**Kick-off: integrated servo motor with brake**

Small machine builders buy from our catalogue for routers, XY tables, labellers and robot axes. They want to replace a stepper and its separate driver with one body: servo motor, drive, position feedback and holding brake. They order a few at a time and wire them themselves, so it must fit their existing machines and need no special cables.

**Performance**
- 660 W from 72 V DC (65 to 79 V): 2.1 Nm continuous at 3000 rpm, 3.1 Nm peak, up to 4000 rpm.
- 220 N radial load at mid-shaft; 20,000 hours.
- At least 3000 positions per turn.
- With the power off it holds 2.5 Nm, with no more than 1.5 degrees of free movement. The brake has its own 24 V supply and draws at most 0.15 A while held open.
- Step and direction signals from 5 to 24 V. Basic settings can be changed without a computer.

**Fit**
- NEMA 34 face: 86 mm square, four 6.5 mm holes on a 69.58 mm square, pilot 73 h7 by 1.6 mm.
- Shaft 14 h7, 38 mm from the face, 5 mm key 25 mm long, M5 thread 18 mm deep in the end.
- At most 300 mm long with the shaft and 135 mm high with plugs fitted; no wider than the face, labels apart. At most 6 kg, since it often hangs from its flange on a moving axis.

**Surroundings**
Indoors, still air up to 40 °C, no fan, IP20, any side up.

**Business**
3000 a year, at a works cost of 150 euros or less. We have our own turning, milling, winding, electronics and assembly. Outside we can call on the usual forgers, sheet metal shops, founders, moulders, gear cutters, press shops, extruders, spring makers and finishers.

## Design

**What the face and the shaft settle**

660 W at 3000 rpm is 2.1 Nm. The face is given, so I start with the shaft. With 220 N at mid-shaft, 19 mm out, and bearings centred 9.5 and 117.5 mm behind the face, the front bearing carries 220 × 136.5 / 108 = 278 N and the rear one 58 N. A 6203 in front, rated at about 9.5 kN, runs over 100,000 hours at 4000 rpm even with a 70 N preload. The shaft's worst section in bending is the 13.5 mm relief before that bearing: 220 × 22 / 242 mm³ = 20 MPa, or 60 MPa at a notch factor of 3; C45 endures some 250 MPa in rotating bending.

A 6202 behind locates the rotor, held by a shoulder and a circlip on both shaft and shield. The front bearing floats against a wave washer. Heat then lengthens the shaft toward the coupling and leaves the brake and encoder where they are.

The corners of the 86 mm square belong to the customer's bolts. Every section behind the flange therefore has corner channels, with walls 29 mm from the axis. Long screws go in the lobes beside them, 24 and 38 mm from the axis. One pinwheel of four clamps the motor, and its mirror image clamps the housings behind.

**The stack as its own housing**

I can shrink the stator into an aluminium tube or leave the laminations bare. A tube with 3 mm walls takes 6 mm off the stator's width and adds a part. The width and cost limits both speak for the bare stack, bonded and painted, with plain ring laminations at each end to take the shields' spigots.

The bore is 50 mm and the toothed length 80 mm. Rated torque asks for a shear stress of 2.1 / (2π × 0.025² × 0.08) = 6.7 kPa at the bore, modest for a motor without a fan. Twelve slots carry one coil a tooth. Distributed coils would overlap at the ends and need deeper shields.

Eight surface poles against twelve slots cog every 15 degrees. I split the magnets into four rows, each turned 3.75 degrees from the last, so that the teeth stay straight for the winding needle. Moulded spacers set that angle. A 0.3 mm stainless sleeve covers the magnets and leaves 0.5 mm of air.

At 0.16 Nm per ampere (rms), 13.1 A gives 2.1 Nm and 19.6 A gives 3.1 Nm. At 4000 rpm the winding's no-load line voltage peaks at 0.16 × √(2/3) × 419 = 55 V, below the lowest supply of 65 V.

**A brake next to an encoder**

A permanent-magnet brake has no play, but it opens only within a band of current that shifts with heat. The brief allows 1.5 degrees, so I take a spring-applied disc brake. Six springs of 40.6 N press on a rim with a mean radius of 22.5 mm. With friction at only 0.3, two faces hold 2 × 0.3 × 243 × 0.0225 = 3.3 Nm. The play is 0.67 degrees between disc and hub and 0.21 at the armature's guides.

Opening it is harder. A coil that never draws more than 0.15 A has 3.6 W. Pull falls roughly with power, so at this size, hot, at 22 V and with the gap worn to 0.4 mm, I expect about 90 N against some 230 N of springs. I therefore use a 46 ohm coil, which takes 24 / 46 = 0.5 A for 0.15 s and is then chopped to half voltage. The supply then gives about 0.13 A. My estimate of its hot pull is 510 N at the new gap of 0.2 mm and 310 N at a worn gap of 0.4 mm.

The encoder sits at the shaft's end, 18.5 mm behind the brake's pole face. A magnetic one would be cheap but would sit in the coil's stray field. An optical disc of 1000 lines gives 4000 counts but dislikes lining dust. A moulded hood therefore encloses the brake and carries a cup on its back for the disc. The shaft enters the cup through a labyrinth, and the encoder board closes it.

**Where the plugs and the heat go**

Two boards have to fit. Stacking both upright behind the encoder puts the plugs on the back. Board and mated plugs are 24 mm deep, and they stand just where the transistors need a cooled wall. So only the power board stands upright, against a finned cover. The control board lies level in a box that reaches forward over the brake, with its plugs upward. This costs height, which the brief can spare, and saves length. A pin header joins the two boards as the cover closes.

Six transistors lose 2.7 W each, 16 W together, through a silicone pad into the cover. The pad is squeezed from 1.5 to 1.05 mm. The bus capacitors stand forward beside the encoder's plug, so their 25 mm costs less length.

Current regulators are meant to let the signal inputs take 5 to 24 V. Eight switches at the cover's rear window change the settings.

**Making 3000 a year**

The two shields, brake flange, drive housing and cover are die-cast in A380. At this volume, milling them from solid would not suit the cost aim. Their walls are drafted, and spigots, seats, joints, pads and screw holes are machined where fit demands it. The front shield's bearing seat and spigot are turned in one chucking. The brake housing has a constant section, so it is an extrusion, sawn and faced. Laminations are stamped. Insulators, magnet spacers, encoder housing and terminal plate are moulded in PBT-GF30. Bearings, magnets, brake coil, connectors and screws are bought.

**Closing it up**

The wound stator goes on the rear shield, then rotor, washer, front shield and tie screws. The magnet body is screwed to its flange first, because those screws are hidden afterwards. The rest of the brake is built up on the motor, so the disc is on its hub before the springs are loaded.

The phase leads pass two windows big enough for their plug, which split grommets then close. They lie once round the encoder cup, and that slack lets the cover stand 80 mm off while they are plugged in. Two dowels guide the cover before the header's pins meet. The printed film on top bridges the cover's joint, so for service it is peeled off and replaced; four long screws and two short ones then free the cover.

**Against the brief**

- Torque and power: not shown. 13.1 and 19.6 A just suffice at an estimated 0.16 Nm per ampere, which must be worked out for hot magnets. Continuous running in still air at 40 °C is to be tested with each side up, and above all with the cover facing down; about 72 × 10.5 − 660 = 96 W must leave the body. At some 13 W/m²K its 0.11 m² of skin would pass 100 °C, so the fins must grow, or the customer's mounting plate be sized to take the heat.
- 4000 rpm: met without load, 55 V of 65 V; the torque left at that speed on the lowest supply has to be worked out, then tested.
- 220 N and 20,000 hours: met for shaft stress and bearing fatigue; grease life is to be tested, and so is the bus capacitors' temperature, since they are rated for 10,000 hours at 105 °C and need 95 °C for 20,000.
- Positions: met, 4000 against 3000.
- Holding: met, 3.3 Nm new and 3.1 Nm worn against 2.5, and 0.9 degrees against 1.5.
- Brake supply: met while open, 0.13 A of 0.15. The supply must also bear the 0.5 A opening pulse. Opening when hot and worn is to be tested.
- Settings and wiring: met by eight switches and plugs that clamp bare wires. Signals: not shown until the regulators' drop at 5 V is worked out.
- Face and shaft: met; holes 6.5 on 69.58, pilot 73 × 1.6, shaft 14 × 38, key 5 × 25, M5 × 18 mm.
- Size: met, 269.6 mm long, 121.6 mm high over the plug levers, 86 mm wide, against 300, 135 and 86.
- Mass: met; my sum of the groups is nearer 5 kg, still under 6. The first one gets weighed, and the specified 4.5 kg corrected.
- IP20: met; the largest opening, the switch window, is under 6 mm high, of 12.5 allowed. There is no shaft seal, so coolant must be kept away.
- Cost: not costed; the parts must be priced against 150 euros before release. The bare stack, die castings, extrusion and bought connectors serve it.

Two hazards stay open. There is no braking resistor: a hard stop raises the bus, and at 88 V the bridge shuts off and the brake closes. Buyers must still say what inertia they stop, which may call for a resistor. There is no safety stop input either, so an outside stop must cut both supplies; whether theirs can is also to be asked.

design.py (build123d, millimetres) builds the pieces and their assembly, and ends with product, the parts list, where each made piece names the folder of its shop programs. Its other words: bodies: what moves as one, the first standing still; joins: how the copies of a body hold; joints: a tree, each at 0 in the pose drawn; after: joints that move first; stops: copies that meet at the end of a range; springs: their two ends; cables: drawn only; order: each copy with the way it comes from, and how far; show: about six seconds of the product at work; stands: false if it is held, hung or bolted down; mounted: what a wall, door or bench holds; yearly: how many are made in a year; spec: the ratings, loads, sizes and flows of such a product; drives: what moves each axis; tools: tool points with their payload. Part 1 of 3:

FILE: design.py
"""Integrated servo motor with brake, encoder and drive: 86 mm frame, 660 W, 72 V.

Round pieces are built along z, which points toward the output; y is up. Stations (X_...) are measured along the shaft from the mounting face.
"""
import functools
import math

from build123d import *


# Frame section, common to the stack and all housings
FRAME = 86  # NEMA 34
HALF = FRAME / 2
LOBE = 29  # from the axis to the walls of the corner channels
LOBE_R, CHANNEL_R = 4.5, 6
SCREW_ALONG, SCREW_OUT = 24, 38  # a long screw in its lobe
DRAFT, CORE_DRAFT, PIN_DRAFT, MOULD_PIN_DRAFT = 1, 2.5, 3, 0.5
STOCK, ROOT_R, MOULD_R = 0.5, 0.8, 0.5  # on cast faces that are machined; in cast and in moulded inside corners
LEAD_IN = 0.4
SLIP, PRESS, GRIP, GLUE = 0.05, 0.03, 0.02, 0.05  # play, interference in reamed holes, that of keys and plugs, bond line

# Lengths and stations
FRONT_L, REAR_L, BRAKE_FLANGE_L, BRAKE_HOUSING_L = 19, 16, 17, 42.5
DRIVE_L, COVER_L, FIN_L = 12, 23.3, 12.8
SHEET, TOOTHED, RINGS = 0.5, 160, 9  # lamination thickness
ACTIVE_L = TOOTHED * SHEET
X_STACK = -FRONT_L
X_TEETH = X_STACK - RINGS * SHEET
X_TEETH_END = X_TEETH - ACTIVE_L
X_MIDDLE = X_TEETH - ACTIVE_L / 2
X_REAR = X_TEETH_END - RINGS * SHEET
X_BRAKE_FLANGE = X_REAR - REAR_L
X_BRAKE_HOUSING = X_BRAKE_FLANGE - BRAKE_FLANGE_L
X_DRIVE = X_BRAKE_HOUSING - BRAKE_HOUSING_L
X_COVER = X_DRIVE - DRIVE_L
X_BACK = X_COVER - COVER_L

# Front shield; pilot and holes are those of the NEMA 34 mounting face
PLATE_T, PLATE_R = 8, 5
PILOT_D, PILOT_L = 73, 1.6
MOUNT_PITCH, MOUNT_D = 69.58, 6.5
POCKET_W, POCKET_DEPTH, POCKET_MOUTH_R, PLATE_EDGE_R = 8.6, 4.4, 2, 1.5
SHAFT_HOLE = 16.5
FLOOR, RIB = 2.6, 2
RING_BORE, SPIGOT_L, ROOM_D = 81, 3, 78
HUB_WALL, RIB_H = 3.2, 8
CORED_D, CORED_L = 5, 11  # lightening holes in the idle lobes
LEAD_HOLE, LEAD_HOLE_L = 3.2, 7.5  # cored ahead of the tap drill
M3, M4, M5 = (3, 0.5), (4, 0.7), (5, 0.8)  # diameter, pitch
CLEAR_M3, CLEAR_M4 = 3.4, 4.5
TIE_SCREW_L, COVER_SCREW_L, RAIL_SCREW_L, FLANGE_SCREW_L = 115, 90, 30, 25

# Bearings (bore, outside, width, outside of the inner ring)
FRONT_BEARING, REAR_BEARING = (17, 40, 12, 24.4), (15, 35, 11, 21.4)
BEARING_FIT = 0.01  # k5 on the shaft, H7 in the front shield, M7 in the rear one
RACE_R, RACE_DEPTH = 3, 0.8
WAVE_OD, WAVE_ID, WAVE_T, WAVE_H = 39.6, 33.2, 0.5, 1.9
X_WAVE = -1.6
X_FRONT_BEARING = X_WAVE - WAVE_H - FRONT_BEARING[2]  # rear faces
X_REAR_BEARING = X_BRAKE_FLANGE + 1
BORE_CLIP = dict(groove=37, t=1.5, lug=5.4, back=3.4, hole=2.5, gap=6.8)  # DIN 472
BEARING_CLIP = dict(groove=14.3, t=1, lug=3.6, back=2.2, hole=1.7, gap=3.3)  # DIN 471
HUB_CLIP = dict(groove=9.6, t=1, lug=3.3, back=1.8, hole=1.5, gap=2.4)  # DIN 471
CLIP_PLAY = 0.1

# Rear shield and brake flange, insides
REAR_PILOT_D, REAR_PILOT_L = 80, 1.6
REAR_HUB_END, REAR_HOLE = 0.5, 28
FLANGE_SCREW_R, BOSS_D, REAR_BOSS_L = 35.8, 8, 8
LEAD_Y, LEAD_WINDOW, LEAD_PITCH, LEAD_D = 33.8, (15, 7, 2.5), 2.3, 2.1  # the window passes the motor plug
GROMMET_BORE, GROMMET_WAIST, GROMMET_LIP, GROMMET_LIP_T, GROMMET_SLIT = (8, 2.6), (14.5, 6.5, 2.3), (16.4, 7.6, 3), 1, 0.2
HOUSING_WALL, HOUSING_PILOT_L, EDGE_BREAK = 2.2, 2, 0.4
HOUSING_SEAT_D, HOUSING_SEAT_L = 82, 2.4
HOUSING_PILOT_D = HOUSING_SEAT_D - 2 * SLIP
WEB_AT, WEB_T, BRAKE_SEAT = 5, 3, 1  # the flange's web, and the brake's raised seat on it
PORT_D, PORT_SLIT = 8.2, 2.4
LOOP_R, LEAD_BEND, BRAKE_LEAD_D = 27, 10.5, 1.8  # the leads' slack lies once round the encoder

# Stator: 12 slots, one coil a tooth
SLOTS, BORE_D, TOOTH_W = 12, 50, 5.6
SLOT_MOUTH, TIP_R, SHOULDER_R, SLOT_R, SLOT_FILLET = 2.4, 26, 26.8, 38.5, 0.6
STACK_HOLE = 6
GROOVE_AT, GROOVE_W, GROOVE_DEPTH = 18, 3, 0.5  # two shallow grooves on each flat
LINER_T, LINER_R, LINER_FROM = 0.25, 0.6, 27.2
SADDLE_W, SADDLE_T, SADDLE_R, TAB_T, TAB_L = 8.2, 1.2, 1, 0.8, 3
GUARD_IN, GUARD_W, GUARD_H, INSULATOR_D, RIM_T = 25.4, 10.8, 6.5, 77, 1.7
COIL_IN, COIL_OUT, COIL_GAP = 27.4, 35.7, 2  # the winding needle passes through the gap
JUMPER_R, JUMPER_D = 29, 4

# Rotor: 8 poles
POLES, MAGNET_ROWS, MAGNET_T, MAGNET_L, MAGNET_ARC = 8, 4, 2.5, 19.1, 36
SKEW = 360 / math.lcm(SLOTS, POLES) / MAGNET_ROWS  # from row to row, so that the rows' cogging cancels
CAGE_T, CAGE_TOOTH, CAGE_PLAY, CAGE_TOOTH_ARC = 1, 8, 0.1, 8.6  # the spacers between the rows
CORE_D, CORE_HOLLOW, CORE_BORE, CORE_WEB = 43, 35, 20, 20
MAGNET_PITCH = (ACTIVE_L + CAGE_T) / MAGNET_ROWS
ROTOR_D = CORE_D + 2 * (GLUE + MAGNET_T)
SLEEVE_T, SLEEVE_PLAY = 0.3, 0.25
BALANCE_T, BALANCE_BORE, BALANCE_PRESS = 3, 31, 0.08

# Shaft; the output end is 14 h7 with a DIN 6885 keyway
OUT_D, OUT_L, END_THREAD, END_DRILL, END_SINK = 14, 38, 18, 22, 6.3
KEY_ANGLE = 76  # from upright toward the viewer
COLLAR_D, RELIEVED_D, TAIL_D, HUB_BORE, ENCODER_BORE = 22, 19.5, 12, 10, 8
X_JOURNAL, X_TAIL, X_SHAFT_END = -3, -126, -182
RELIEF_W, RELIEF_DEPTH, CENTRE_D = 1.5, 0.25, 3
OUT_KEY = dict(w=5, length=25, shaft=3)
CORE_KEY = dict(w=6, length=16, shaft=3.5, hub=2.8)
HUB_KEY = dict(w=3, length=8, shaft=1.8, hub=1.4)
X_TIE, TIE_W, TIE_T, TIE_HEAD, TIE_HEAD_ANGLE = 24, 2.5, 1, (4.6, 3.4, 4.6), -32

# Brake: springs close it, 24 V opens it
BRAKE_D, BRAKE_BORE, BODY_L, BODY_SPIGOT, BODY_SPIGOT_L = 63, 22, 29, 26, 2
BODY_NOSE_D, BODY_NOSE_L = 57, 15  # the part that lies in the flange
COIL_GROOVE, COIL_DEPTH, BRAKE_COIL_L = (34, 49), 24.5, 24
SPRING_PCD, SPACER_PCD, BRAKE_GAP = 56, 55, 0.2
DISC_D, DISC_T, LINING_BORE, DISC_WEB = 49, 3, 41, 2.4
STEEL_D, STEEL_T, STEEL_SHEET = 62, 3.2, 3.42  # armature and counterplate; their thickness as ground and as cut
SPRINGS, SPRING_D, SPRING_WIRE, SPRING_COILS, SPRING_FREE = 6, 4.7, 0.9, 9, 15.2
SPRING_POCKET, SPRING_DEPTH = 5, 12
SPACER_D, SPACER_BORE, GUIDE_D = 5, 3.2, 5.1
SPACER_L = BRAKE_GAP + STEEL_T + DISC_T
SPACER_ANGLE, BODY_SCREW_ANGLE = 90, 30
OUTLET_ANGLE, OUTLET_W, OUTLET_DEPTH = 30, 3.2, 6.4  # the slot for the coil's lead, open to the pole face
BODY_THREAD, BODY_DRILL, PLATE_SCREW_L, BODY_SCREW_L = 7.5, 9.5, 16, 8
HUB_AF, HUB_D, HUB_L, HUB_COLLAR, HUB_TAPER, HUB_PLAY, DISC_CORNER = 16, 21, 12, 3.5, 3, 0.08, 1
X_BODY = X_BRAKE_FLANGE - WEB_AT - WEB_T - BRAKE_SEAT
X_ARMATURE = X_BODY - BODY_L - BRAKE_GAP
X_DISC = X_ARMATURE - STEEL_T
X_PLATE = X_DISC - DISC_T
X_HUB = X_BODY - BODY_L + 1
X_OUTLET = X_BODY - BODY_L + OUTLET_DEPTH - OUTLET_W / 2

# Encoder: optical, reflective, 1000 lines
PCB_T, PCB_HOLE, BOARD_SCREW_L = 1.6, 3.2, 6
CODE_D, CODE_T, CODE_SEAT, TRACK_R = 26, 0.2, 14, 11
ENCODER_FLANGE_D, ENCODER_FLANGE_T, ENCODER_HUB_L = 17, 3.5, 5
READER, READER_GAP = (4, 4, 0.9), 1.8
X_ENCODER_STEP = -177
X_CODE = X_ENCODER_STEP - ENCODER_FLANGE_T
X_ENCODER_BOARD = X_CODE - CODE_T - READER_GAP - READER[2]
ENCODER_BOARD_D, ENCODER_BOARD_H = 43, 35
ENCODER_SCREW_R, ENCODER_SCREW_L = 17.5, 16

# Encoder housing: a hood over the brake, and on its back a cup that the encoder board closes
HOOD_WALL, HOOD_ROOM, HOOD_SEAT, HOOD_PRESS = 1.5, 3.4, 3, 0.08  # the seat only centres it, to 0.08 at the mould's widest; the two encoder screws hold it
CUP_D, CUP_WALL, CUP_BOSS_D = 34, 2, 6.4
MAZE_GAP, MAZE_H = 0.4, 2.5  # the labyrinth round shaft and encoder hub
PEG_D, PEG_ANGLES = 2, (215, 325)
LEAD_CLIP_Y, LEAD_CLIP_L, LEAD_CLIP_T, LEAD_CLIP_SLIT = 34.2, 5, 1.2, 2
X_HOOD = X_PLATE - STEEL_T

# Drive housing and cover
BOX_W, BOX_L, BOX_FOOT, BOX_TOP = 77.74, 104.88, 43.8, 64.8
BOX_R, BOX_NOSE_R, BOX_DRAFT, NECK_R = 4, 14.4, 0.5, 4.4
RAIL_TOP, RAIL_FOOT, RAIL_FADE = 67.4, 30.6, (14, 4.2)  # the rails sink into the top between these distances from the nose
RAIL_SCREW = (35.2, 63.4)
X_NOSE = X_BACK - FIN_L + BOX_L
WALL, BOX_CORE_DRAFT, COVER_CORE_DRAFT, RAIL_BOSS_D = 2.3, 1.2, 2, 6.4
RAIL_THREAD, RAIL_DRILL = 8, 10
DOWEL_D, DOWEL_L, DOWEL_PROUD, DOWEL_CLEAR = 3, 14, 9, 3.2  # they lead the cover before the link's pins meet
DOWEL_SEAT, DOWEL_SOCKET = DOWEL_L - DOWEL_PROUD + 0.5, DOWEL_PROUD + 0.5
TOP_SLOT, X_TOP_SLOT = (-22.5, 25.5), -142  # the headers pass along it, and the terminal plate fills it behind them
BACK_WALL, POST_D, POST_THREAD, POST_DRILL = 2.5, 6.5, 5.2, 6.3
FIN, FIN_R, FIN_DRAFT, FIN_PITCH, FIN_ROW = (5.6, 10.3), 1.4, 4, (8.1, 12.7), -0.6
OUTER_FIN = 37.5  # outer face of the last column
SWITCH_WINDOW = (24, 5.6)

# Control board, in the product's own x and y
X_CONTROL, CONTROL_L, CONTROL_W, CONTROL_TOP = -214.5, 75.5, 70, 56
LINK_PINS, LINK_PITCH, LINK_PIN, LINK_DROP, LINK_SOCKET_H, LINK_GAP = 16, 2.54, 0.64, 2.8, 8.5, 0.5
SWITCHES, SWITCH_BODY, SWITCH_AT = 8, (7.2, 21.9, 5.2), 6
CONTROL_SCREWS, TAPPING, TAPPING_L = [(27, -6), (42.4, 20), (60, 20), (60, -18.5)], (2.9, 1.3), 8  # from the board's rear edge, beside the headers

# Terminals and lamps
X_SIGNAL, SIGNAL_PITCH, SERIAL_POLES, SERIAL_Y, CONTROL_POLES, CONTROL_Y = -146.6, 2.5, 5, -14.5, 12, 8.7
SIGNAL_HEADER, SIGNAL_NOSE, SIGNAL_PLUG = (7.5, 9.3), (5.5, 6.5), (10.6, 11.3)  # depth, height
LEVER, LEVER_AT = (2.8, 1.9, 2), -1.2
X_POWER, POWER_Y, POWER_PITCH = -180.5, 10.8, 7.62
POWER_HEADER, POWER_NOSE, POWER_PLUG, POWER_EARS = (8.2, 25, 11.2), (6, 13.6, 8), (15, 15.2, 9.6), (7.2, 24, 8.2)
POWER_PLUG_AT, POWER_SCREW_Y = -3.2, 9.7
X_LAMPS, RED_Y, GREEN_Y, LAMP_D, LAMP_SPACER = -179, -11.4, -6.6, 3, 4.2

# Film and labels
FILM_T, FILM_W, X_FILM, FILM_R, FILM_PLAY = 0.5, 57, (-217.5, -131.3), 2, 0.3
WINDOW_R, LAMP_HOLE = 0.5, LAMP_D + 0.2
LABEL_T, LABEL_R = 0.1, 1.5
SIDE_LABEL, X_SIDE_LABEL, SIDE_LABEL_Y = (40, 12), -175, 55.5
TABLE_LABEL, X_TABLE_LABEL = (59, 33), -111

# Terminal plate: it slides into the top's slot, lips above the wall and hooks below, and carries the control board
TERMINAL_L, TERMINAL_T, TERMINAL_R, TERMINAL_PLAY = X_SIGNAL - SIGNAL_HEADER[0] / 2 - FILM_PLAY - X_COVER, 2, 1, 0.2
LIP_W, LIP_T = 2, 1.1
HOOKS_AT, HOOK_L, HOOK_T, HOOK_REACH = (6, 32), 6, 1.5, 1.8
TERMINAL_BOSS_D, TERMINAL_HOLE, TERMINAL_HOLE_L = 6, 2.3, 7.4

# Power board
POWER_BOARD_D, TONGUE_W, HEAD_W, HEAD_Y = 78, 35, 46, (47.2, 53.6)
POSTS = [(side * x, y) for side in (-1, 1) for x, y in ((11.5, 15), (22, -19))] + [(0, 43)]  # the last takes the link's push
FET, FET_TAB, FET_HOLE, FET_Y, FET_PITCH = (10.2, 9.2, 4.5), (6.4, 1.3), 3.7, -1.5, 11.6  # TO-220AB
FET_PIN, FET_PIN_PITCH, FET_PIN_Y, FET_PIN_DROP = 0.7, 2.54, 7.5, 2.2
PAD, PAD_Y, PAD_SQUEEZE, PEDESTAL = (71, 18, 1.5), FET_Y - FET_TAB[0] / 2, 0.45, 0.6
X_POWER_BOARD = X_BACK + BACK_WALL + PEDESTAL + PAD[2] - PAD_SQUEEZE + FET[2]  # its back
X_LINK = X_POWER_BOARD + PCB_T + LINK_SOCKET_H + LINK_GAP  # the header's face
CAP_D, CAP_L, CAP_PITCH, CAPS = 12.5, 25, 5, [(-14, -26), (0, -29), (14, -26), (-27.5, 15.5), (27.5, 15.5)]
MOTOR_PLUG = dict(poles=3, pitch=3.5, pin=1.2, depth=5.4, high=10, proud=7, at=(0, 32))  # Amass MR30
BRAKE_PLUG = dict(poles=2, pitch=2.5, pin=0.64, depth=5.8, high=7, proud=2.8, at=(-6, 21.5))  # JST XH
ENCODER_PLUG = dict(poles=5, pitch=2, pin=0.5, depth=4.5, high=6, proud=2, at=(0, -12))  # JST PH, on the encoder board
LEAD_END = dict(poles=5, pitch=2, pin=0.5, depth=3, high=6, proud=0, at=(21, 24.5))  # JST SAN: the encoder's cable is soldered to the power board

UP, DOWN = (Align.CENTER, Align.CENTER, Align.MIN), (Align.CENTER, Align.CENTER, Align.MAX)
TIE_SCREWS = [(-SCREW_ALONG, SCREW_OUT), (SCREW_OUT, SCREW_ALONG), (SCREW_ALONG, -SCREW_OUT), (-SCREW_OUT, -SCREW_ALONG)]
COVER_SCREWS = [(-x, y) for x, y in TIE_SCREWS]
DOWELS = TIE_SCREWS[1::2]
RAIL_SCREWS = [(side * RAIL_SCREW[0], RAIL_SCREW[1]) for side in (-1, 1)]


def slope(degrees):
    return math.tan(math.radians(degrees))


def polar(radius, angle):
    return radius * math.cos(math.radians(angle)), radius * math.sin(math.radians(angle))


def circle_of(radius, count, start=0):
    return [polar(radius, start + 360 * k / count) for k in range(count)]


def row_of(count, pitch, middle=0):
    return [middle + (k - (count - 1) / 2) * pitch for k in range(count)]


def level(points, z):
    return [(x, y, z) for x, y in points]


FLANGE_SCREWS = circle_of(FLANGE_SCREW_R, 4, 45)
SPRING_SEATS = circle_of(SPRING_PCD / 2, SPRINGS)
SPACERS = circle_of(SPACER_PCD / 2, 3, SPACER_ANGLE)
BODY_SCREWS = circle_of(sum(COIL_GROOVE) / 4, 3, BODY_SCREW_ANGLE)
ENCODER_SCREWS = circle_of(ENCODER_SCREW_R, 2)
PEGS = [polar((CUP_D - CUP_WALL) / 2, angle) for angle in PEG_ANGLES]
FETS = [(x, FET_Y) for x in row_of(6, FET_PITCH)]


# ---------------------------------------------------------------- shared sketches and cutters

def profile(*points):
    """A half section (radius, z) to revolve about z; a third number rounds that corner."""
    with BuildSketch(Plane.XZ) as half:
        with BuildLine():
            Polyline(*[point[:2] for point in points], close=True)
        make_face()
        for r, z, radius in (point for point in points if len(point) == 3):
            fillet(half.vertices().sort_by_distance((r, z))[0], radius)
    return half.sketch


def frame_section(inset=0.0):
    """The square section with a channel at each corner, for the mounting bolts' key."""
    with BuildSketch() as section:
        Rectangle(FRAME - 2 * inset, 2 * (LOBE - inset))
        Rectangle(2 * (LOBE - inset), FRAME - 2 * inset)
        fillet([v for v in section.vertices() if abs(abs(v.X) - abs(v.Y)) > 1], LOBE_R - inset)
        fillet([v for v in section.vertices() if abs(abs(v.X) - abs(v.Y)) < 1], CHANNEL_R + inset)
    return section.sketch


def drafted(section, amount, angle, z=0):
    """The section drawn from z along the axis, narrowing as it goes."""
    base = Plane((0, 0, z), z_dir=(0, 0, math.copysign(1, amount)))
    with BuildPart() as prism:
        extrude(Plane.XY.offset(z) * section, amount=amount, dir=(0, 0, 1))
        draft(prism.faces() - prism.faces().filter_by(Plane.XY), base, angle)
    return prism.part


def tapped(thread, depth, drill):
    """A blind thread from z = 0 downward, with its tap drill's point."""
    major, minor = thread[0] / 2, (thread[0] - thread[1]) / 2
    with BuildPart() as hole:
        revolve(profile((0, 0), (major, 0), (major, -depth), (minor, -depth), (minor, -drill), (0, -drill - minor * slope(20))), Axis.Z)
    return hole.part


def core_pin(d, length, angle=PIN_DRAFT):
    """A cored hole from z = 0 downward."""
    with BuildPart() as pin:
        Cone(d / 2 - length * slope(angle), d / 2, length, align=DOWN)
    return pin.part


def thread_leads(length):
    """Cored leads for an M4 thread, from both faces of a casting that is finished from z = 0 to -length."""
    return [place * core_pin(LEAD_HOLE, LEAD_HOLE_L, CORE_DRAFT) for place in (Pos(0, 0, STOCK), Pos(0, 0, -length - STOCK) * Rot(180, 0, 0))]


def flange_bosses(d, top, floor):
    """Four bosses for the brake flange's screws, run into the wall."""
    with BuildPart() as bosses:
        with BuildSketch(Plane.XY.offset(top)):
            with PolarLocations(FLANGE_SCREW_R, 4, 45):
                Circle(d / 2)
                Rectangle(ROOM_D / 2 + STOCK - FLANGE_SCREW_R, d, align=(Align.MIN, Align.CENTER))
        extrude(amount=floor - top + math.copysign(STOCK, floor - top), taper=-CORE_DRAFT)
    return bosses.part


def post(d, length, angle=CORE_DRAFT):
    """A cast or moulded boss that is d across at z = 0 and widens downward."""
    with BuildPart() as boss:
        Cone(d / 2 + length * slope(angle), d / 2, length, align=DOWN)
    return boss.part


def ribs(z, height, inner, outer, start=0):
    """Four drafted radial ribs that stand on z."""
    with BuildPart() as star:
        with BuildSketch(Plane.XY.offset(z)):
            with PolarLocations((inner + outer) / 2, 4, start):
                Rectangle(outer - inner, RIB + 2 * abs(height) * slope(CORE_DRAFT))
        extrude(amount=height, taper=CORE_DRAFT)
    return star.part


def lead_window(z, length):
    """The way of the three phase leads and their plug through a floor, cored from the front."""
    with BuildPart() as window:
        with BuildSketch(Plane.XY.offset(z)):
            with Locations((0, LEAD_Y)):
                RectangleRounded(*LEAD_WINDOW)
        extrude(amount=-length, taper=PIN_DRAFT)
    return window.part


# ---------------------------------------------------------------- end shields

FRONT_FLOOR = PILOT_L - FLOOR


def flange_plate():
    """With the pockets of the tie screws' heads, and its edges rounded in the die."""
    with BuildPart() as plate:
        with BuildSketch(Plane.XY.offset(-PLATE_T)):
            RectangleRounded(FRAME, FRAME, PLATE_R)
        extrude(amount=PLATE_T + STOCK, taper=DRAFT)
        with BuildSketch(Plane.XY.offset(-POCKET_DEPTH)):
            with PolarLocations(0, 4):
                with Locations((-SCREW_ALONG, SCREW_OUT + POCKET_W / 2)):
                    SlotCenterToCenter(POCKET_W, POCKET_W, rotation=90)
        extrude(amount=POCKET_DEPTH + STOCK, taper=-PIN_DRAFT, mode=Mode.SUBTRACT)
        fillet([edge for edge in plate.edges(Select.NEW) if edge.bounding_box().size.Z > POCKET_DEPTH], POCKET_MOUTH_R)
        fillet(plate.faces().sort_by(Axis.Z)[-1].edges(), PLATE_EDGE_R)
    return plate.part


@functools.cache
def front_shield_casting():
    end, room, seat = -FRONT_L - SPIGOT_L, ROOM_D / 2, FRONT_BEARING[1] / 2
    lean = slope(CORE_DRAFT)
    hub, cored = seat + HUB_WALL, seat - 0.3
    with BuildPart() as casting:
        add(flange_plate())
        add(drafted(frame_section(), PLATE_T - FRONT_L - STOCK, DRAFT, -PLATE_T))  # skirt
        Cylinder(PILOT_D / 2 + STOCK, PILOT_L, align=UP)
        with Locations((0, 0, -FRONT_L)):
            Cylinder(RING_BORE / 2 + STOCK, SPIGOT_L, align=DOWN)
        revolve(profile((0, end), (room, end), (room + (end + 4) * lean, -4, 2), (room - 5, FRONT_FLOOR, 2), (hub + 0.7, FRONT_FLOOR, 2), (hub, X_FRONT_BEARING),
                        (cored, X_FRONT_BEARING), (cored - 0.45, X_WAVE - STOCK, STOCK), (SHAFT_HOLE / 2 - STOCK, X_WAVE - STOCK), (SHAFT_HOLE / 2 - STOCK - 0.3, PILOT_L), (0, PILOT_L)),
                Axis.Z, mode=Mode.SUBTRACT)  # room for the coil ends, round the bearing hub
        add(ribs(FRONT_FLOOR + STOCK, -RIB_H, hub - 1, room + 1, 45))
        fillet(casting.edges(Select.NEW), ROOT_R)
        with Locations(*level(COVER_SCREWS, -FRONT_L - STOCK)):
            add(core_pin(CORED_D, CORED_L), rotation=(180, 0, 0), mode=Mode.SUBTRACT)
        with Locations(*level(TIE_SCREWS, -FRONT_L - STOCK)):
            add(core_pin(CLEAR_M4 - 0.4, CORED_L), rotation=(180, 0, 0), mode=Mode.SUBTRACT)
        with Locations((0, 0, STOCK)), GridLocations(MOUNT_PITCH, MOUNT_PITCH, 2, 2):
            add(core_pin(MOUNT_D - 0.5, PLATE_T + STOCK), mode=Mode.SUBTRACT)
    return casting.part


def make_front_shield():
    end, spigot, seat, pilot = -FRONT_L - SPIGOT_L, (RING_BORE - 2 * SLIP) / 2, (FRONT_BEARING[1] + BEARING_FIT) / 2, PILOT_D / 2
    with BuildPart() as shield:
        add(front_shield_casting())
        revolve(profile((FRAME, 0), (pilot, 0), (pilot, PILOT_L - LEAD_IN), (pilot - LEAD_IN, PILOT_L), (FRAME, PILOT_L)), Axis.Z, mode=Mode.SUBTRACT)  # mounting face and pilot
        revolve(profile((FRAME, -FRONT_L), (spigot, -FRONT_L), (spigot, end + LEAD_IN), (spigot - LEAD_IN, end), (FRAME, end)), Axis.Z, mode=Mode.SUBTRACT)  # spigot
        revolve(profile((0, X_FRONT_BEARING), (seat + LEAD_IN, X_FRONT_BEARING), (seat, X_FRONT_BEARING + LEAD_IN), (seat, X_WAVE), (SHAFT_HOLE / 2, X_WAVE), (SHAFT_HOLE / 2, PILOT_L), (0, PILOT_L)),
                Axis.Z, mode=Mode.SUBTRACT)  # seat of the floating bearing
        with GridLocations(MOUNT_PITCH, MOUNT_PITCH, 2, 2):
            Hole(MOUNT_D / 2)
        with Locations(*TIE_SCREWS):
            Hole(CLEAR_M4 / 2)
    return shield.part


REAR_END = -REAR_L - REAR_PILOT_L
REAR_SEAT = X_REAR_BEARING - X_REAR
REAR_GROOVE = REAR_SEAT + REAR_BEARING[2]


@functools.cache
def rear_shield_casting():
    room, floor, lean = ROOM_D / 2, REAR_END + FLOOR, slope(CORE_DRAFT)
    hub, cored = REAR_BEARING[1] / 2 + HUB_WALL, REAR_BEARING[1] / 2 - 0.3
    with BuildPart() as casting:
        add(drafted(frame_section(), -REAR_L - 2 * STOCK, DRAFT, STOCK))
        Cylinder(RING_BORE / 2 + STOCK, SPIGOT_L, align=UP)
        with Locations((0, 0, -REAR_L)):
            Cylinder(REAR_PILOT_D / 2 + STOCK, REAR_PILOT_L + STOCK, align=DOWN)
        revolve(profile((0, SPIGOT_L), (room, SPIGOT_L), (room - (SPIGOT_L - floor) * lean, floor, 1), (hub + 0.7, floor, 2), (hub, REAR_HUB_END),
                        (cored, REAR_HUB_END), (cored - 0.5, REAR_SEAT + STOCK, STOCK), (REAR_HOLE / 2 - STOCK, REAR_SEAT + STOCK), (REAR_HOLE / 2 - STOCK - 0.3, REAR_END - STOCK), (0, REAR_END - STOCK)),
                Axis.Z, mode=Mode.SUBTRACT)  # room for the coil ends, round the bearing hub
        add(ribs(floor - STOCK, RIB_H - 1, hub - 1, FLANGE_SCREW_R, 45) + flange_bosses(BOSS_D - 1, floor + REAR_BOSS_L, floor))
        fillet(casting.edges(Select.NEW), ROOT_R)
        with Locations(*level(FLANGE_SCREWS, floor + REAR_BOSS_L)):
            add(core_pin(LEAD_HOLE, LEAD_HOLE_L, CORE_DRAFT), mode=Mode.SUBTRACT)
        with Locations(*TIE_SCREWS):
            add(thread_leads(REAR_L), mode=Mode.SUBTRACT)
        add(lead_window(floor + 1, FLOOR + STOCK + 1), mode=Mode.SUBTRACT)
        with Locations(*level(COVER_SCREWS, STOCK)):
            add(core_pin(CORED_D, CORED_L + 2), mode=Mode.SUBTRACT)
    return casting.part


def make_rear_shield():
    spigot, pilot, seat = (RING_BORE - 2 * SLIP) / 2, (REAR_PILOT_D - SLIP) / 2, (REAR_BEARING[1] - BEARING_FIT) / 2
    with BuildPart() as shield:
        add(rear_shield_casting())
        revolve(profile((FRAME, 0), (spigot, 0), (spigot, SPIGOT_L - LEAD_IN), (spigot - LEAD_IN, SPIGOT_L), (FRAME, SPIGOT_L)), Axis.Z, mode=Mode.SUBTRACT)  # spigot
        revolve(profile((FRAME, -REAR_L), (pilot, -REAR_L), (pilot, REAR_END + LEAD_IN), (pilot - LEAD_IN, REAR_END), (0, REAR_END), (0, REAR_END - STOCK), (FRAME, REAR_END - STOCK)),
                Axis.Z, mode=Mode.SUBTRACT)  # pilot, and the face that the brake flange's bosses bear on
        revolve(profile((0, REAR_HUB_END), (seat + LEAD_IN, REAR_HUB_END), (seat, REAR_HUB_END - LEAD_IN), (seat, REAR_SEAT), (REAR_HOLE / 2, REAR_SEAT), (REAR_HOLE / 2, REAR_END), (0, REAR_END)),
                Axis.Z, mode=Mode.SUBTRACT)  # seat of the locating bearing
        with Locations((0, 0, REAR_GROOVE)):
            Cylinder(BORE_CLIP["groove"] / 2, BORE_CLIP["t"] + CLIP_PLAY, align=UP, mode=Mode.SUBTRACT)
        with Locations(*TIE_SCREWS, *FLANGE_SCREWS):
            Hole(M4[0] / 2)
    return shield.part


FLANGE_END = -BRAKE_FLANGE_L - HOUSING_PILOT_L
WEB_REAR, BRAKE_FACE = -WEB_AT - WEB_T, X_BODY - X_BRAKE_FLANGE


@functools.cache
def brake_flange_casting():
    """A web between two pockets: the front one hides the brake's screws, the rear one takes its nose."""
    room, lean, bore, seat = ROOM_D / 2, slope(CORE_DRAFT), BODY_SPIGOT / 2 - STOCK, BODY_NOSE_D / 2 + STOCK
    end, face, boss = FLANGE_END - STOCK, BRAKE_FACE - STOCK, STOCK - REAR_PILOT_L
    with BuildPart() as casting:
        add(drafted(frame_section(), -BRAKE_FLANGE_L - 2 * STOCK, DRAFT, STOCK))
        with Locations((0, 0, -BRAKE_FLANGE_L)):
            Cylinder(HOUSING_PILOT_D / 2 + STOCK, HOUSING_PILOT_L + STOCK, align=DOWN)
        revolve(profile((0, STOCK), (room + STOCK, STOCK), (room + STOCK - WEB_AT * lean, -WEB_AT, 1), (bore, -WEB_AT), (bore - 0.3, face), (seat, face), (seat + 0.3, WEB_REAR, ROOT_R),
                        (room + (end - WEB_REAR) * lean, WEB_REAR, 1), (room, end), (0, end)), Axis.Z, mode=Mode.SUBTRACT)
        for top, floor in ((boss, -WEB_AT), (end, WEB_REAR)):
            add(flange_bosses(BOSS_D, top, floor))
            fillet(casting.edges(Select.NEW), ROOT_R)
        with Locations(*COVER_SCREWS):
            add(thread_leads(BRAKE_FLANGE_L), mode=Mode.SUBTRACT)
        for top, turn in ((boss, 0), (end, 180)):
            with Locations(*level(FLANGE_SCREWS, top)):
                add(core_pin(CLEAR_M4 - 0.4, LEAD_HOLE_L), rotation=(turn, 0, 0), mode=Mode.SUBTRACT)
        add(lead_window(1 - WEB_AT, WEB_T + 1), mode=Mode.SUBTRACT)
        with Locations(*level(TIE_SCREWS, STOCK)):
            add(core_pin(CORED_D, CORED_L + 2), mode=Mode.SUBTRACT)
    return casting.part


def make_brake_flange():
    pilot, recess, bore, seat = HOUSING_PILOT_D / 2, REAR_PILOT_D / 2, BODY_SPIGOT / 2, BODY_NOSE_D / 2 + 1.5
    with BuildPart() as flange:
        add(brake_flange_casting())
        revolve(profile((0, STOCK), (FRAME, STOCK), (FRAME, 0), (recess + LEAD_IN, 0), (recess, -LEAD_IN), (recess, -REAR_PILOT_L), (0, -REAR_PILOT_L)), Axis.Z, mode=Mode.SUBTRACT)  # face, recess and bosses
        revolve(profile((FRAME, -BRAKE_FLANGE_L), (pilot, -BRAKE_FLANGE_L), (pilot, FLANGE_END + LEAD_IN), (pilot - LEAD_IN, FLANGE_END), (seat, FLANGE_END), (seat, BRAKE_FACE), (bore + LEAD_IN, BRAKE_FACE),
                        (bore, BRAKE_FACE + LEAD_IN), (bore, -WEB_AT), (0, -WEB_AT), (0, FLANGE_END - STOCK), (FRAME, FLANGE_END - STOCK)), Axis.Z, mode=Mode.SUBTRACT)  # housing's pilot, brake's seat and bore
        with Locations(*FLANGE_SCREWS):
            Hole(CLEAR_M4 / 2)
        with Locations(*BODY_SCREWS):
            Hole(CLEAR_M3 / 2)
        with Locations(*COVER_SCREWS):
            Hole(M4[0] / 2)
    return flange.part


def make_lead_grommet():
    """Split, so that it goes round the leads behind their plug; z = 0 is the rear face of the floor that it sits in."""
    with BuildPart() as grommet:
        with BuildSketch():
            RectangleRounded(*GROMMET_WAIST)
        extrude(amount=WEB_T)
        with BuildSketch(Plane.XY.offset(-GROMMET_LIP_T), Plane.XY.offset(WEB_T)):
            RectangleRounded(*GROMMET_LIP)
        extrude(amount=GROMMET_LIP_T)
        with BuildSketch():
            SlotOverall(*GROMMET_BORE)
            Rectangle(GROMMET_SLIT, GROMMET_LIP[1], align=(Align.CENTER, Align.MIN))
        extrude(amount=2 * WEB_T, both=True, mode=Mode.SUBTRACT)
    return grommet.part


def brake_housing_section():
    with BuildSketch() as bore:
        add(frame_section(HOUSING_WALL))
        with Locations(*COVER_SCREWS):
            Circle(PORT_D / 2, mode=Mode.SUBTRACT)
        for spare in bore.faces().sort_by(SortBy.AREA)[:-1]:
            add(spare, mode=Mode.SUBTRACT)
    with BuildSketch() as section:
        add(frame_section())
        add(bore.sketch, mode=Mode.SUBTRACT)
        with Locations(*COVER_SCREWS):
            Circle(CLEAR_M4 / 2, mode=Mode.SUBTRACT)
        with Locations(*[Location((x, y), math.degrees(math.atan2(-y, -x))) for x, y in COVER_SCREWS]):
            Rectangle(PORT_D / 2 + 1, PORT_SLIT, align=(Align.MIN, Align.CENTER), mode=Mode.SUBTRACT)  # open screw ports
    return section.sketch


def make_brake_housing():
    with BuildPart() as housing:
        extrude(brake_housing_section(), amount=-BRAKE_HOUSING_L)
        chamfer([edge for face in housing.faces().filter_by(Plane.XY) for edge in face.outer_wire().edges()], EDGE_BREAK)
        with Locations((0, 0, 0), (0, 0, -BRAKE_HOUSING_L)):
            Cylinder(HOUSING_SEAT_D / 2, 2 * HOUSING_SEAT_L, mode=Mode.SUBTRACT)  # seats of the pilots
    return housing.part


# ---------------------------------------------------------------- stator

def flank(radius, inset=0.0):
    """Half the slot's width at that distance along its middle."""
    pitch = math.pi / SLOTS
    return radius * math.tan(pitch) - (TOOTH_W / 2 + inset) / math.cos(pitch)


def slot_corners():
    side = [(BORE_D / 2 - 1, SLOT_MOUTH / 2), (TIP_R, SLOT_MOUTH / 2), (SHOULDER_R, flank(SHOULDER_R)), (SLOT_R, flank(SLOT_R))]
    return [(x, -y) for x, y in side] + side[::-1]


def lamination_outline():
    with BuildSketch() as outline:
        add(frame_section())
        with PolarLocations(HALF, 4):
            with Locations((0, -GROOVE_AT), (0, GROOVE_AT)):
                Polygon((0, -GROOVE_W / 2), (0, GROOVE_W / 2), (-GROOVE_DEPTH, GROOVE_W / 6), (-GROOVE_DEPTH, -GROOVE_W / 6), align=None, mode=Mode.SUBTRACT)
        with Locations(*TIE_SCREWS, *COVER_SCREWS):
            Circle(STACK_HOLE / 2, mode=Mode.SUBTRACT)
    return outline.sketch


def make_stator_lamination():
    with BuildSketch() as slot:
        Polygon(*slot_corners(), align=None)
        fillet([v for v in slot.vertices() if v.X > TIP_R + 0.1], SLOT_FILLET)
    with BuildPart() as lamination:
        with BuildSketch():
            add(lamination_outline())
            Circle(BORE_D / 2, mode=Mode.SUBTRACT)
            with PolarLocations(0, SLOTS, 180 / SLOTS):
                add(slot.sketch, mode=Mode.SUBTRACT)
        extrude(amount=SHEET)
    return lamination.part


def make_ring_lamination():
    with BuildPart() as lamination:
        with BuildSketch():
            add(lamination_outline())
            Circle(RING_BORE / 2, mode=Mode.SUBTRACT)
        extrude(amount=SHEET)
    return lamination.part


def liner_corners(inset):
    """The liner's face, that far from the iron."""
    pitch = math.pi / SLOTS
    tip = (LINER_FROM + inset * math.sin(pitch), flank(LINER_FROM) - inset * math.cos(pitch))
    heel = (SLOT_R - inset, flank(SLOT_R - inset, inset))
    return [(tip[0], -tip[1]), (heel[0], -heel[1]), heel, tip]


def make_slot_liner():
    outer, inner = liner_corners(0), liner_corners(LINER_T)
    with BuildPart() as liner:
        with BuildSketch():
            with BuildLine():
                FilletPolyline(*outer, radius=LINER_R + LINER_T)
                FilletPolyline(*inner, radius=LINER_R)
                Line(outer[0], inner[0])
                Line(outer[-1], inner[-1])
            make_face()
        extrude(amount=ACTIVE_L / 2, both=True)
    return liner.part


def make_end_insulator():
    outer = INSULATOR_D / 2
    with BuildPart() as saddle:  # over the end of one tooth
        with BuildSketch(Plane.YZ.offset(GUARD_IN + SADDLE_T / 2)) as section:
            Rectangle(SADDLE_W, SADDLE_T, align=(Align.CENTER, Align.MIN))
            fillet(section.vertices().group_by(Axis.Y)[-1], SADDLE_R)
        extrude(amount=outer - GUARD_IN - SADDLE_T)
        with Locations(*[((COIL_IN + COIL_OUT) / 2, side * (SADDLE_W - TAB_T) / 2) for side in (-1, 1)]):
            Box(COIL_OUT - COIL_IN, TAB_T, TAB_L, align=DOWN)  # tabs that hold the liners
        with BuildSketch():
            with Locations((GUARD_IN, 0)):
                Rectangle(SADDLE_T, GUARD_W, align=(Align.MIN, Align.CENTER))
        extrude(amount=GUARD_H, taper=DRAFT)  # keeps the coil out of the bore
    with BuildPart() as insulator:
        lean = GUARD_H * slope(DRAFT)
        revolve(profile((outer - RIM_T, 0), (outer, 0), (outer - lean, GUARD_H), (outer - RIM_T + lean, GUARD_H)), Axis.Z)
        with PolarLocations(0, SLOTS):
            add(saddle.part)
    return insulator.part


def coil_build(radius):
    return radius * slope(180 / SLOTS) - COIL_GAP / 2 - SADDLE_W / 2


def make_coil():
    length = ACTIVE_L + 2 * SADDLE_T
    with BuildPart() as coil:
        for radius in (COIL_IN, COIL_OUT):
            with BuildSketch(Plane.YZ.offset(radius)):
                RectangleRounded(SADDLE_W + 2 * coil_build(radius), length + 2 * coil_build(radius), SADDLE_R + coil_build(radius))
        loft()
        with BuildSketch(Plane.YZ):
            RectangleRounded(SADDLE_W, length, SADDLE_R)
        extrude(amount=HALF, mode=Mode.SUBTRACT)
    return coil.part


def make_jumper_ring():
    with BuildPart() as ring:
        Torus(JUMPER_R, JUMPER_D / 2)
    return ring.part


# ---------------------------------------------------------------- rotor

X_WEB = X_MIDDLE + CORE_WEB / 2
X_REAR_JOURNAL = X_REAR_BEARING + REAR_BEARING[2]
# Each step of the shaft from the output end: diameter, and the station where it ends
SHAFT_STEPS = [(OUT_D, X_JOURNAL), (FRONT_BEARING[0] + BEARING_FIT, X_FRONT_BEARING), (COLLAR_D, X_WEB), (CORE_BORE + PRESS, X_WEB - CORE_WEB), (RELIEVED_D, X_REAR_JOURNAL),
               (REAR_BEARING[0] + BEARING_FIT, X_TAIL), (TAIL_D, X_HUB), (HUB_BORE - SLIP / 2, X_ENCODER_STEP), (ENCODER_BORE + PRESS, X_SHAFT_END)]
# Grooves: floor diameter, rear flank, width
RELIEFS = [(OUT_D - 2 * RELIEF_DEPTH, X_JOURNAL, RELIEF_W), (FRONT_BEARING[0] - 2 * RELIEF_DEPTH, X_FRONT_BEARING, RELIEF_W),
           (CORE_BORE - 2 * RELIEF_DEPTH, X_WEB - RELIEF_W, RELIEF_W), (REAR_BEARING[0] - 2 * RELIEF_DEPTH, X_REAR_JOURNAL - RELIEF_W, RELIEF_W)]
CLIP_GROOVES = [(clip["groove"], x - clip["t"] - CLIP_PLAY, clip["t"] + CLIP_PLAY) for clip, x in ((BEARING_CLIP, X_REAR_BEARING), (HUB_CLIP, X_HUB - HUB_L))]
# Keyways: key, diameter of its seat, station of its middle; the output's is open at the end
KEYWAYS = [(OUT_KEY, OUT_D, OUT_L - OUT_KEY["length"] / 2), (CORE_KEY, CORE_BORE, X_MIDDLE), (HUB_KEY, HUB_BORE, X_HUB - HUB_L / 2)]


def shaft_contour(steps):
    """(radius, station) from the output end to the tail, with a lead-in on every step."""
    points = [(steps[0][0] / 2 - LEAD_IN, OUT_L), (steps[0][0] / 2, OUT_L - LEAD_IN)]
    for (d, x), (following, _) in zip(steps, steps[1:] + [(0, 0)]):
        lead = min(LEAD_IN, abs(d - following) / 2)
        if following > d:
            points += [(d / 2, x), (following / 2 - lead, x), (following / 2, x - lead)]
        else:
            points += [(d / 2, x + lead), (d / 2 - lead, x)] + [(following / 2, x)] * (0 < following < d - 2 * LEAD_IN)
    return points


def make_shaft():
    with BuildPart() as shaft:
        revolve(profile((0, OUT_L - END_SINK / 2), (END_SINK / 2, OUT_L), *shaft_contour(SHAFT_STEPS), (CENTRE_D / 2, X_SHAFT_END), (0, X_SHAFT_END + CENTRE_D / 2)), Axis.Z)
        for floor, x, width in RELIEFS + CLIP_GROOVES:
            revolve(profile((floor / 2, x), (COLLAR_D, x), (COLLAR_D, x + width), (floor / 2, x + width)), Axis.Z, mode=Mode.SUBTRACT)
        with Locations((0, 0, OUT_L)):
            add(tapped(M5, END_THREAD, END_DRILL), mode=Mode.SUBTRACT)
        for key, d, x in KEYWAYS:
            run_out = key["w"] * (key is OUT_KEY)
            with BuildSketch(Plane.XZ.offset(key["shaft"] - d / 2)):
                with Locations((0, x + run_out / 2)):
                    SlotOverall(key["length"] + run_out, key["w"] - GRIP, rotation=90)
            extrude(amount=-key["w"], mode=Mode.SUBTRACT)
    return shaft.part


def parallel_key(key, open_end=False):
    """DIN 6885 form A, or form AB with one square end; it lies on y = 0, along z."""
    with BuildPart() as bar:
        with BuildSketch(Plane.XZ):
            SlotOverall(key["length"], key["w"], rotation=90)
            if open_end:
                Rectangle(key["w"], key["length"] / 2, align=(Align.CENTER, Align.MIN))
        extrude(amount=-key["w"])
        if open_end:
            chamfer(bar.edges().filter_by(Axis.X).group_by(Axis.Z)[-1].sort_by(Axis.Y)[-1], 1)
    return bar.part


def make_output_key():
    return parallel_key(OUT_KEY, True)


def make_core_key():
    return parallel_key(CORE_KEY)


def make_hub_key():
    return parallel_key(HUB_KEY)


def make_key_tie():
    crown = OUT_D / 2 - OUT_KEY["shaft"] + OUT_KEY["w"]
    corner = (OUT_KEY["w"] / 2, crown)
    touch = polar(OUT_D / 2, math.degrees(math.atan2(crown, corner[0]) - math.acos(OUT_D / 2 / math.hypot(*corner))))
    with BuildSketch() as bundle:
        Circle(OUT_D / 2)
        Polygon((0, 0), touch, corner, (-corner[0], crown), (-touch[0], touch[1]), align=None)
    with BuildPart() as tie:
        with BuildSketch():
            add(bundle.sketch)
            offset(amount=TIE_T)
        extrude(amount=TIE_W / 2, both=True)
        with BuildPart(Plane.XY.rotated((0, 0, TIE_HEAD_ANGLE))) as head:
            with Locations((0, crown + TIE_HEAD[1] / 2 - 0.6)):
                Box(*TIE_HEAD)
            fillet(head.edges(), TIE_T / 2)
        extrude(bundle.sketch, amount=TIE_HEAD[2], both=True, mode=Mode.SUBTRACT)
    return tie.part


def core_contour():
    """One half of the rotor core's bore, from its end to the middle."""
    end, web = ACTIVE_L / 2, CORE_WEB / 2
    return [(CORE_HOLLOW / 2 + LEAD_IN, end), (CORE_HOLLOW / 2, end - LEAD_IN), (CORE_HOLLOW / 2, web), (CORE_BORE / 2 + LEAD_IN, web), (CORE_BORE / 2, web - LEAD_IN)]


def make_rotor_core():
    half = [(CORE_D / 2, ACTIVE_L / 2), *core_contour()]
    with BuildPart() as core:
        revolve(profile(*half, *[(r, -z) for r, z in half[::-1]]), Axis.Z)
        Box(CORE_KEY["w"], CORE_BORE / 2 + CORE_KEY["hub"], CORE_WEB, align=(Align.CENTER, Align.MIN, Align.CENTER), mode=Mode.SUBTRACT)
    return core.part


def make_magnet():
    inner = CORE_D / 2 + GLUE
    with BuildPart() as magnet:
        revolve(profile((inner, 0), (inner + MAGNET_T, 0), (inner + MAGNET_T, MAGNET_L), (inner, MAGNET_L)), Axis.Z, MAGNET_ARC)
    return magnet.part


def make_magnet_spacer():
    """A ring between two rows of magnets. Its teeth stand in the rows' gaps, and set their pitch and skew."""
    with BuildSketch() as ring:
        Circle(ROTOR_D / 2 - CAGE_PLAY)
        Circle(CORE_D / 2 + CAGE_PLAY, mode=Mode.SUBTRACT)
    with BuildSketch() as tooth:
        Polygon((0, 0), polar(HALF, -CAGE_TOOTH_ARC / 2), polar(HALF, CAGE_TOOTH_ARC / 2), align=None)
        add(ring.sketch, mode=Mode.INTERSECT)
    with BuildPart() as spacer:
        extrude(ring.sketch, amount=CAGE_T)
        for z, length, turn in ((0, -CAGE_TOOTH, 0), (CAGE_T, CAGE_TOOTH, SKEW)):
            with PolarLocations(0, POLES, 180 / POLES + turn):
                add(drafted(tooth.sketch, length, DRAFT, z))
    return spacer.part


def make_balance_ring():
    outer, spigot, bore = ROTOR_D / 2, (CORE_HOLLOW + BALANCE_PRESS) / 2, BALANCE_BORE / 2
    with BuildPart() as ring:
        revolve(profile((bore, BALANCE_T), (outer - LEAD_IN, BALANCE_T), (outer, BALANCE_T - LEAD_IN), (outer, 0), (spigot, 0), (spigot, LEAD_IN - BALANCE_T), (spigot - LEAD_IN, -BALANCE_T), (bore, -BALANCE_T)), Axis.Z)
    return ring.part

SLEEVE_R, SLEEVE_L = (ROTOR_D + SLEEVE_PLAY) / 2, ACTIVE_L + 2 * (BALANCE_T - LEAD_IN)


def make_magnet_sleeve():
    with BuildPart() as sleeve:
        Cylinder(SLEEVE_R + SLEEVE_T, SLEEVE_L)
        Hole(SLEEVE_R)
    return sleeve.part


# ---------------------------------------------------------------- brake

def make_magnet_body():
    outer, nose, bore, spigot = BRAKE_D / 2, BODY_NOSE_D / 2, BRAKE_BORE / 2, (BODY_SPIGOT - SLIP) / 2
    inner_pole, outer_pole, floor = COIL_GROOVE[0] / 2, COIL_GROOVE[1] / 2, COIL_DEPTH - BODY_L
    with BuildPart() as body:
        revolve(profile((bore, BODY_SPIGOT_L), (spigot - LEAD_IN, BODY_SPIGOT_L), (spigot, BODY_SPIGOT_L - LEAD_IN), (spigot, 0), (nose - LEAD_IN, 0), (nose, -LEAD_IN),
                        (nose, -BODY_NOSE_L), (outer - LEAD_IN, -BODY_NOSE_L), (outer, -BODY_NOSE_L - LEAD_IN), (outer, -BODY_L),
                        (outer_pole, -BODY_L), (outer_pole, floor), (inner_pole, floor), (inner_pole, -BODY_L), (bore, -BODY_L)), Axis.Z)
        with Locations(*BODY_SCREWS):
            Hole(M3[0] / 2)
        with Locations(*level(SPACERS, -BODY_L)):
            add(tapped(M3, BODY_THREAD, BODY_DRILL), rotation=(180, 0, 0), mode=Mode.SUBTRACT)
        with Locations(*level(SPRING_SEATS, -BODY_L)):
            Cylinder(SPRING_POCKET / 2, SPRING_DEPTH, align=UP, mode=Mode.SUBTRACT)
        with Locations(Location((*polar((outer_pole + outer) / 2, OUTLET_ANGLE), -BODY_L), OUTLET_ANGLE)):
            Box(outer - outer_pole + 1, OUTLET_W, OUTLET_DEPTH, align=UP, mode=Mode.SUBTRACT)  # the lead slides down it as the coil goes in
    return body.part


def make_brake_coil():
    with BuildPart() as coil:
        Cylinder(COIL_GROOVE[1] / 2 - GLUE, BRAKE_COIL_L, align=DOWN)
        Hole(COIL_GROOVE[0] / 2 + GLUE)
    return coil.part


def make_outlet_sleeve():
    with BuildPart() as sleeve:
        Cylinder((OUTLET_W - GLUE) / 2, (BRAKE_D - COIL_GROOVE[1]) / 2 + 0.5, align=UP)
        Hole(BRAKE_LEAD_D / 2 + 0.1)
    return sleeve.part


def make_armature():
    with BuildPart() as armature:
        Cylinder(STEEL_D / 2, STEEL_T, align=DOWN)
        Hole(BRAKE_BORE / 2)
        with Locations(*SPACERS):
            Hole(GUIDE_D / 2)  # slides on the spacers, which take the torque
    return armature.part


def make_counterplate():
    with BuildPart() as plate:
        Cylinder(STEEL_D / 2, STEEL_T, align=DOWN)
        Hole(BRAKE_BORE / 2)
        with Locations(*SPACERS):
            Hole(CLEAR_M3 / 2)
        with Locations(*ENCODER_SCREWS):
            Hole(M3[0] / 2)
    return plate.part


def friction_disc(thickness, square):
    """It rubs on its rim alone, where the lever is longest."""
    with BuildPart() as disc:
        Cylinder(DISC_D / 2, thickness)
        Hole(LINING_BORE / 2)
        with BuildSketch():
            Circle(LINING_BORE / 2)
            RectangleRounded(square, square, DISC_CORNER, rotation=45, mode=Mode.SUBTRACT)
        extrude(amount=DISC_WEB / 2, both=True)
    return disc.part


def make_friction_disc():
    return friction_disc(DISC_T, HUB_AF)


def hub_square():
    with BuildSketch() as square:
        Rectangle(HUB_AF - HUB_PLAY, HUB_AF - HUB_PLAY, rotation=45)
    return square.sketch


def make_brake_hub():
    outer, bore = HUB_D / 2, HUB_BORE / 2
    with BuildPart() as hub:
        revolve(profile((bore + LEAD_IN, 0), (outer, 0), (outer, HUB_TAPER - HUB_L), (outer - HUB_TAPER, -HUB_L), (bore, -HUB_L), (bore, -LEAD_IN)), Axis.Z)  # the taper ends inside the flats, and leads the disc on
        with BuildSketch(Plane.XY.offset(-HUB_COLLAR)):
            Circle(HUB_D)
            add(hub_square(), mode=Mode.SUBTRACT)
        extrude(amount=-HUB_L, mode=Mode.SUBTRACT)
        Box(HUB_KEY["w"], bore + HUB_KEY["hub"], HUB_L, align=(Align.CENTER, Align.MIN, Align.MAX), mode=Mode.SUBTRACT)
    return hub.part


def make_brake_spacer():
    with BuildPart() as spacer:
        Cylinder(SPACER_D / 2, SPACER_L, align=DOWN)
        Hole(SPACER_BORE / 2)
    return spacer.part


SPRING_FITTED = SPRING_DEPTH + BRAKE_GAP


def make_brake_spring():
    with BuildPart() as spring:
        Cylinder(SPRING_D / 2, SPRING_FITTED, align=UP)
        Hole(SPRING_D / 2 - SPRING_WIRE)
    return spring.part


# ---------------------------------------------------------------- encoder

HOOD_MOUTH, HOOD_BACK, CUP_RIM = STEEL_T + SPACER_L + HOOD_SEAT, -HOOD_ROOM - HOOD_WALL, X_ENCODER_BOARD - X_HOOD
HOOD_D = BRAKE_D + 2 * HOOD_WALL


def hood_wall(inner, outer, root, tip):
    """A ring wall on the hood's floor, as wide as given at its tip."""
    lean = abs(tip - root) * slope(DRAFT)
    return profile((inner - lean, root), (inner, tip), (outer, tip), (outer + lean, root))


def make_encoder_housing():
    """z = 0 lies on the counterplate. The skirt is centred on the magnet body and keeps the brake's dust in; the pegs place the reader."""
    seat, outer, hole, maze = (BRAKE_D - HOOD_PRESS) / 2, HOOD_D / 2, HUB_BORE / 2 + MAZE_GAP, ENCODER_FLANGE_D / 2 + MAZE_GAP
    lean, cup = slope(DRAFT), (CUP_D / 2 - CUP_WALL, CUP_D / 2)
    with BuildSketch() as fingers:  # the phase leads are pressed in between them
        channel = (3 * LEAD_PITCH + 0.4, LEAD_CLIP_Y + LEAD_PITCH / 2 + 0.1)
        Rectangle(channel[0] + 2 * LEAD_CLIP_T, channel[1] + LEAD_CLIP_T, align=(Align.CENTER, Align.MIN))
        Rectangle(*channel, align=(Align.CENTER, Align.MIN), mode=Mode.SUBTRACT)
        Rectangle(LEAD_CLIP_SLIT, FRAME, mode=Mode.SUBTRACT)
        Circle(outer - HOOD_WALL / 2, mode=Mode.SUBTRACT)
    with BuildPart() as housing:
        revolve(profile((hole, -HOOD_ROOM), (seat - (HOOD_MOUTH - HOOD_SEAT + HOOD_ROOM) * lean, -HOOD_ROOM, MOULD_R), (seat, HOOD_MOUTH - HOOD_SEAT), (seat, HOOD_MOUTH - LEAD_IN), (seat + LEAD_IN, HOOD_MOUTH),
                        (outer, HOOD_MOUTH), (outer - (HOOD_MOUTH - HOOD_BACK) * lean, HOOD_BACK, MOULD_R + HOOD_WALL), (hole, HOOD_BACK)), Axis.Z)
        revolve(hood_wall(*cup, -HOOD_ROOM, 0), Axis.Z)  # stands on the counterplate
        revolve(hood_wall(*cup, HOOD_BACK, CUP_RIM), Axis.Z)
        revolve(hood_wall(maze, maze + HOOD_WALL, HOOD_BACK, HOOD_BACK - MAZE_H), Axis.Z)
        for root, tip, turn in ((-HOOD_ROOM, 0, 0), (HOOD_BACK, CUP_RIM, 180)):
            with Locations(*level(ENCODER_SCREWS, tip)):
                add(post(CUP_BOSS_D, abs(tip - root), DRAFT), rotation=(turn, 0, 0))
        with Locations(*ENCODER_SCREWS):
            add(core_pin(CLEAR_M3 + 0.2, -CUP_RIM, MOULD_PIN_DRAFT), mode=Mode.SUBTRACT)
        with Locations(*level(PEGS, CUP_RIM)):
            Cylinder((PEG_D - SLIP) / 2, PCB_T + LEAD_IN, align=DOWN)
        chamfer(housing.edges().group_by(Axis.Z)[0], LEAD_IN)
        add([drafted(finger, -LEAD_CLIP_L, DRAFT, HOOD_MOUTH) for finger in fingers.faces()])
    return housing.part


def make_encoder_hub():
    bore, seat, flange = ENCODER_BORE / 2, (CODE_SEAT - SLIP) / 2, ENCODER_FLANGE_D / 2
    with BuildPart() as hub:
        revolve(profile((bore + LEAD_IN, 0), (flange, 0), (flange, -ENCODER_FLANGE_T), (seat, -ENCODER_FLANGE_T), (seat, LEAD_IN - ENCODER_HUB_L), (seat - LEAD_IN, -ENCODER_HUB_L),
                        (bore, -ENCODER_HUB_L), (bore, -LEAD_IN)), Axis.Z)
    return hub.part


def make_code_disc():
    with BuildPart() as disc:
        Cylinder(CODE_D / 2, CODE_T, align=DOWN)
        Hole(CODE_SEAT / 2)
    return disc.part


def make_encoder_reader():
    """Lamp and sensor in one chip, which looks at the disc's track."""
    with BuildPart() as reader:
        Box(*READER, align=UP)
    return reader.part


def plug_pins(plug):
    x, y = plug["at"]
    return [(along, y) for along in row_of(plug["poles"], plug["pitch"], x)]


def pin_hole(pin):
    """The board's hole for a square pin."""
    return round(pin * math.sqrt(2) + 0.1, 1)


def encoder_board_outline():
    with BuildSketch() as outline:
        Circle(ENCODER_BOARD_D / 2)
        Rectangle(FRAME, ENCODER_BOARD_H, mode=Mode.INTERSECT)
    return outline.sketch


def make_encoder_board():
    with BuildPart() as board:
        extrude(encoder_board_outline(), amount=PCB_T)
        for places, d in ((ENCODER_SCREWS, PCB_HOLE), (PEGS, PEG_D), (plug_pins(ENCODER_PLUG), pin_hole(ENCODER_PLUG["pin"]))):
            with Locations(*places):
                Hole(d / 2)
    return board.part


# ---------------------------------------------------------------- drive housing and cover

def neck_section():
    """The frame's section, drawn up into a neck that flares under the box."""
    under, flare = BOX_FOOT + 0.2, LOBE + NECK_R + 1
    side = [(LOBE, -HALF, LOBE_R), (LOBE, -LOBE, CHANNEL_R), (HALF, -LOBE, LOBE_R), (HALF, LOBE, LOBE_R), (LOBE, LOBE, CHANNEL_R), (LOBE, under, NECK_R), (flare, under, 0), (flare, under + BOX_R, 0)]
    corners = side + [(-x, y, r) for x, y, r in side[::-1]]
    with BuildSketch() as section:
        Polygon(*[(x, y) for x, y, _ in corners], align=None)
        for x, y, r in corners:
            if r:
                fillet(section.vertices().sort_by_distance((x, y))[0], r)
    return section.sketch


def neck_room():
    """Inside of the neck section, with a boss at each long screw and dowel."""
    with BuildSketch() as room:
        add(frame_section(WALL))
        with Locations((0, LOBE)):
            Rectangle(2 * (LOBE - WALL), BOX_FOOT + BOX_R + WALL - LOBE, align=(Align.CENTER, Align.MIN))
        for x, y in COVER_SCREWS + DOWELS:
            with Locations((x + math.copysign(BOSS_D / 2, x), y)):
                if y == SCREW_OUT:  # this one stands out from the neck's wall
                    SlotOverall(2 * BOSS_D, BOSS_D, mode=Mode.SUBTRACT)
                else:
                    with Locations((0, math.copysign(BOSS_D / 2, y))):
                        RectangleRounded(2 * BOSS_D, 2 * BOSS_D, BOSS_D / 2, mode=Mode.SUBTRACT)
    return room.sketch
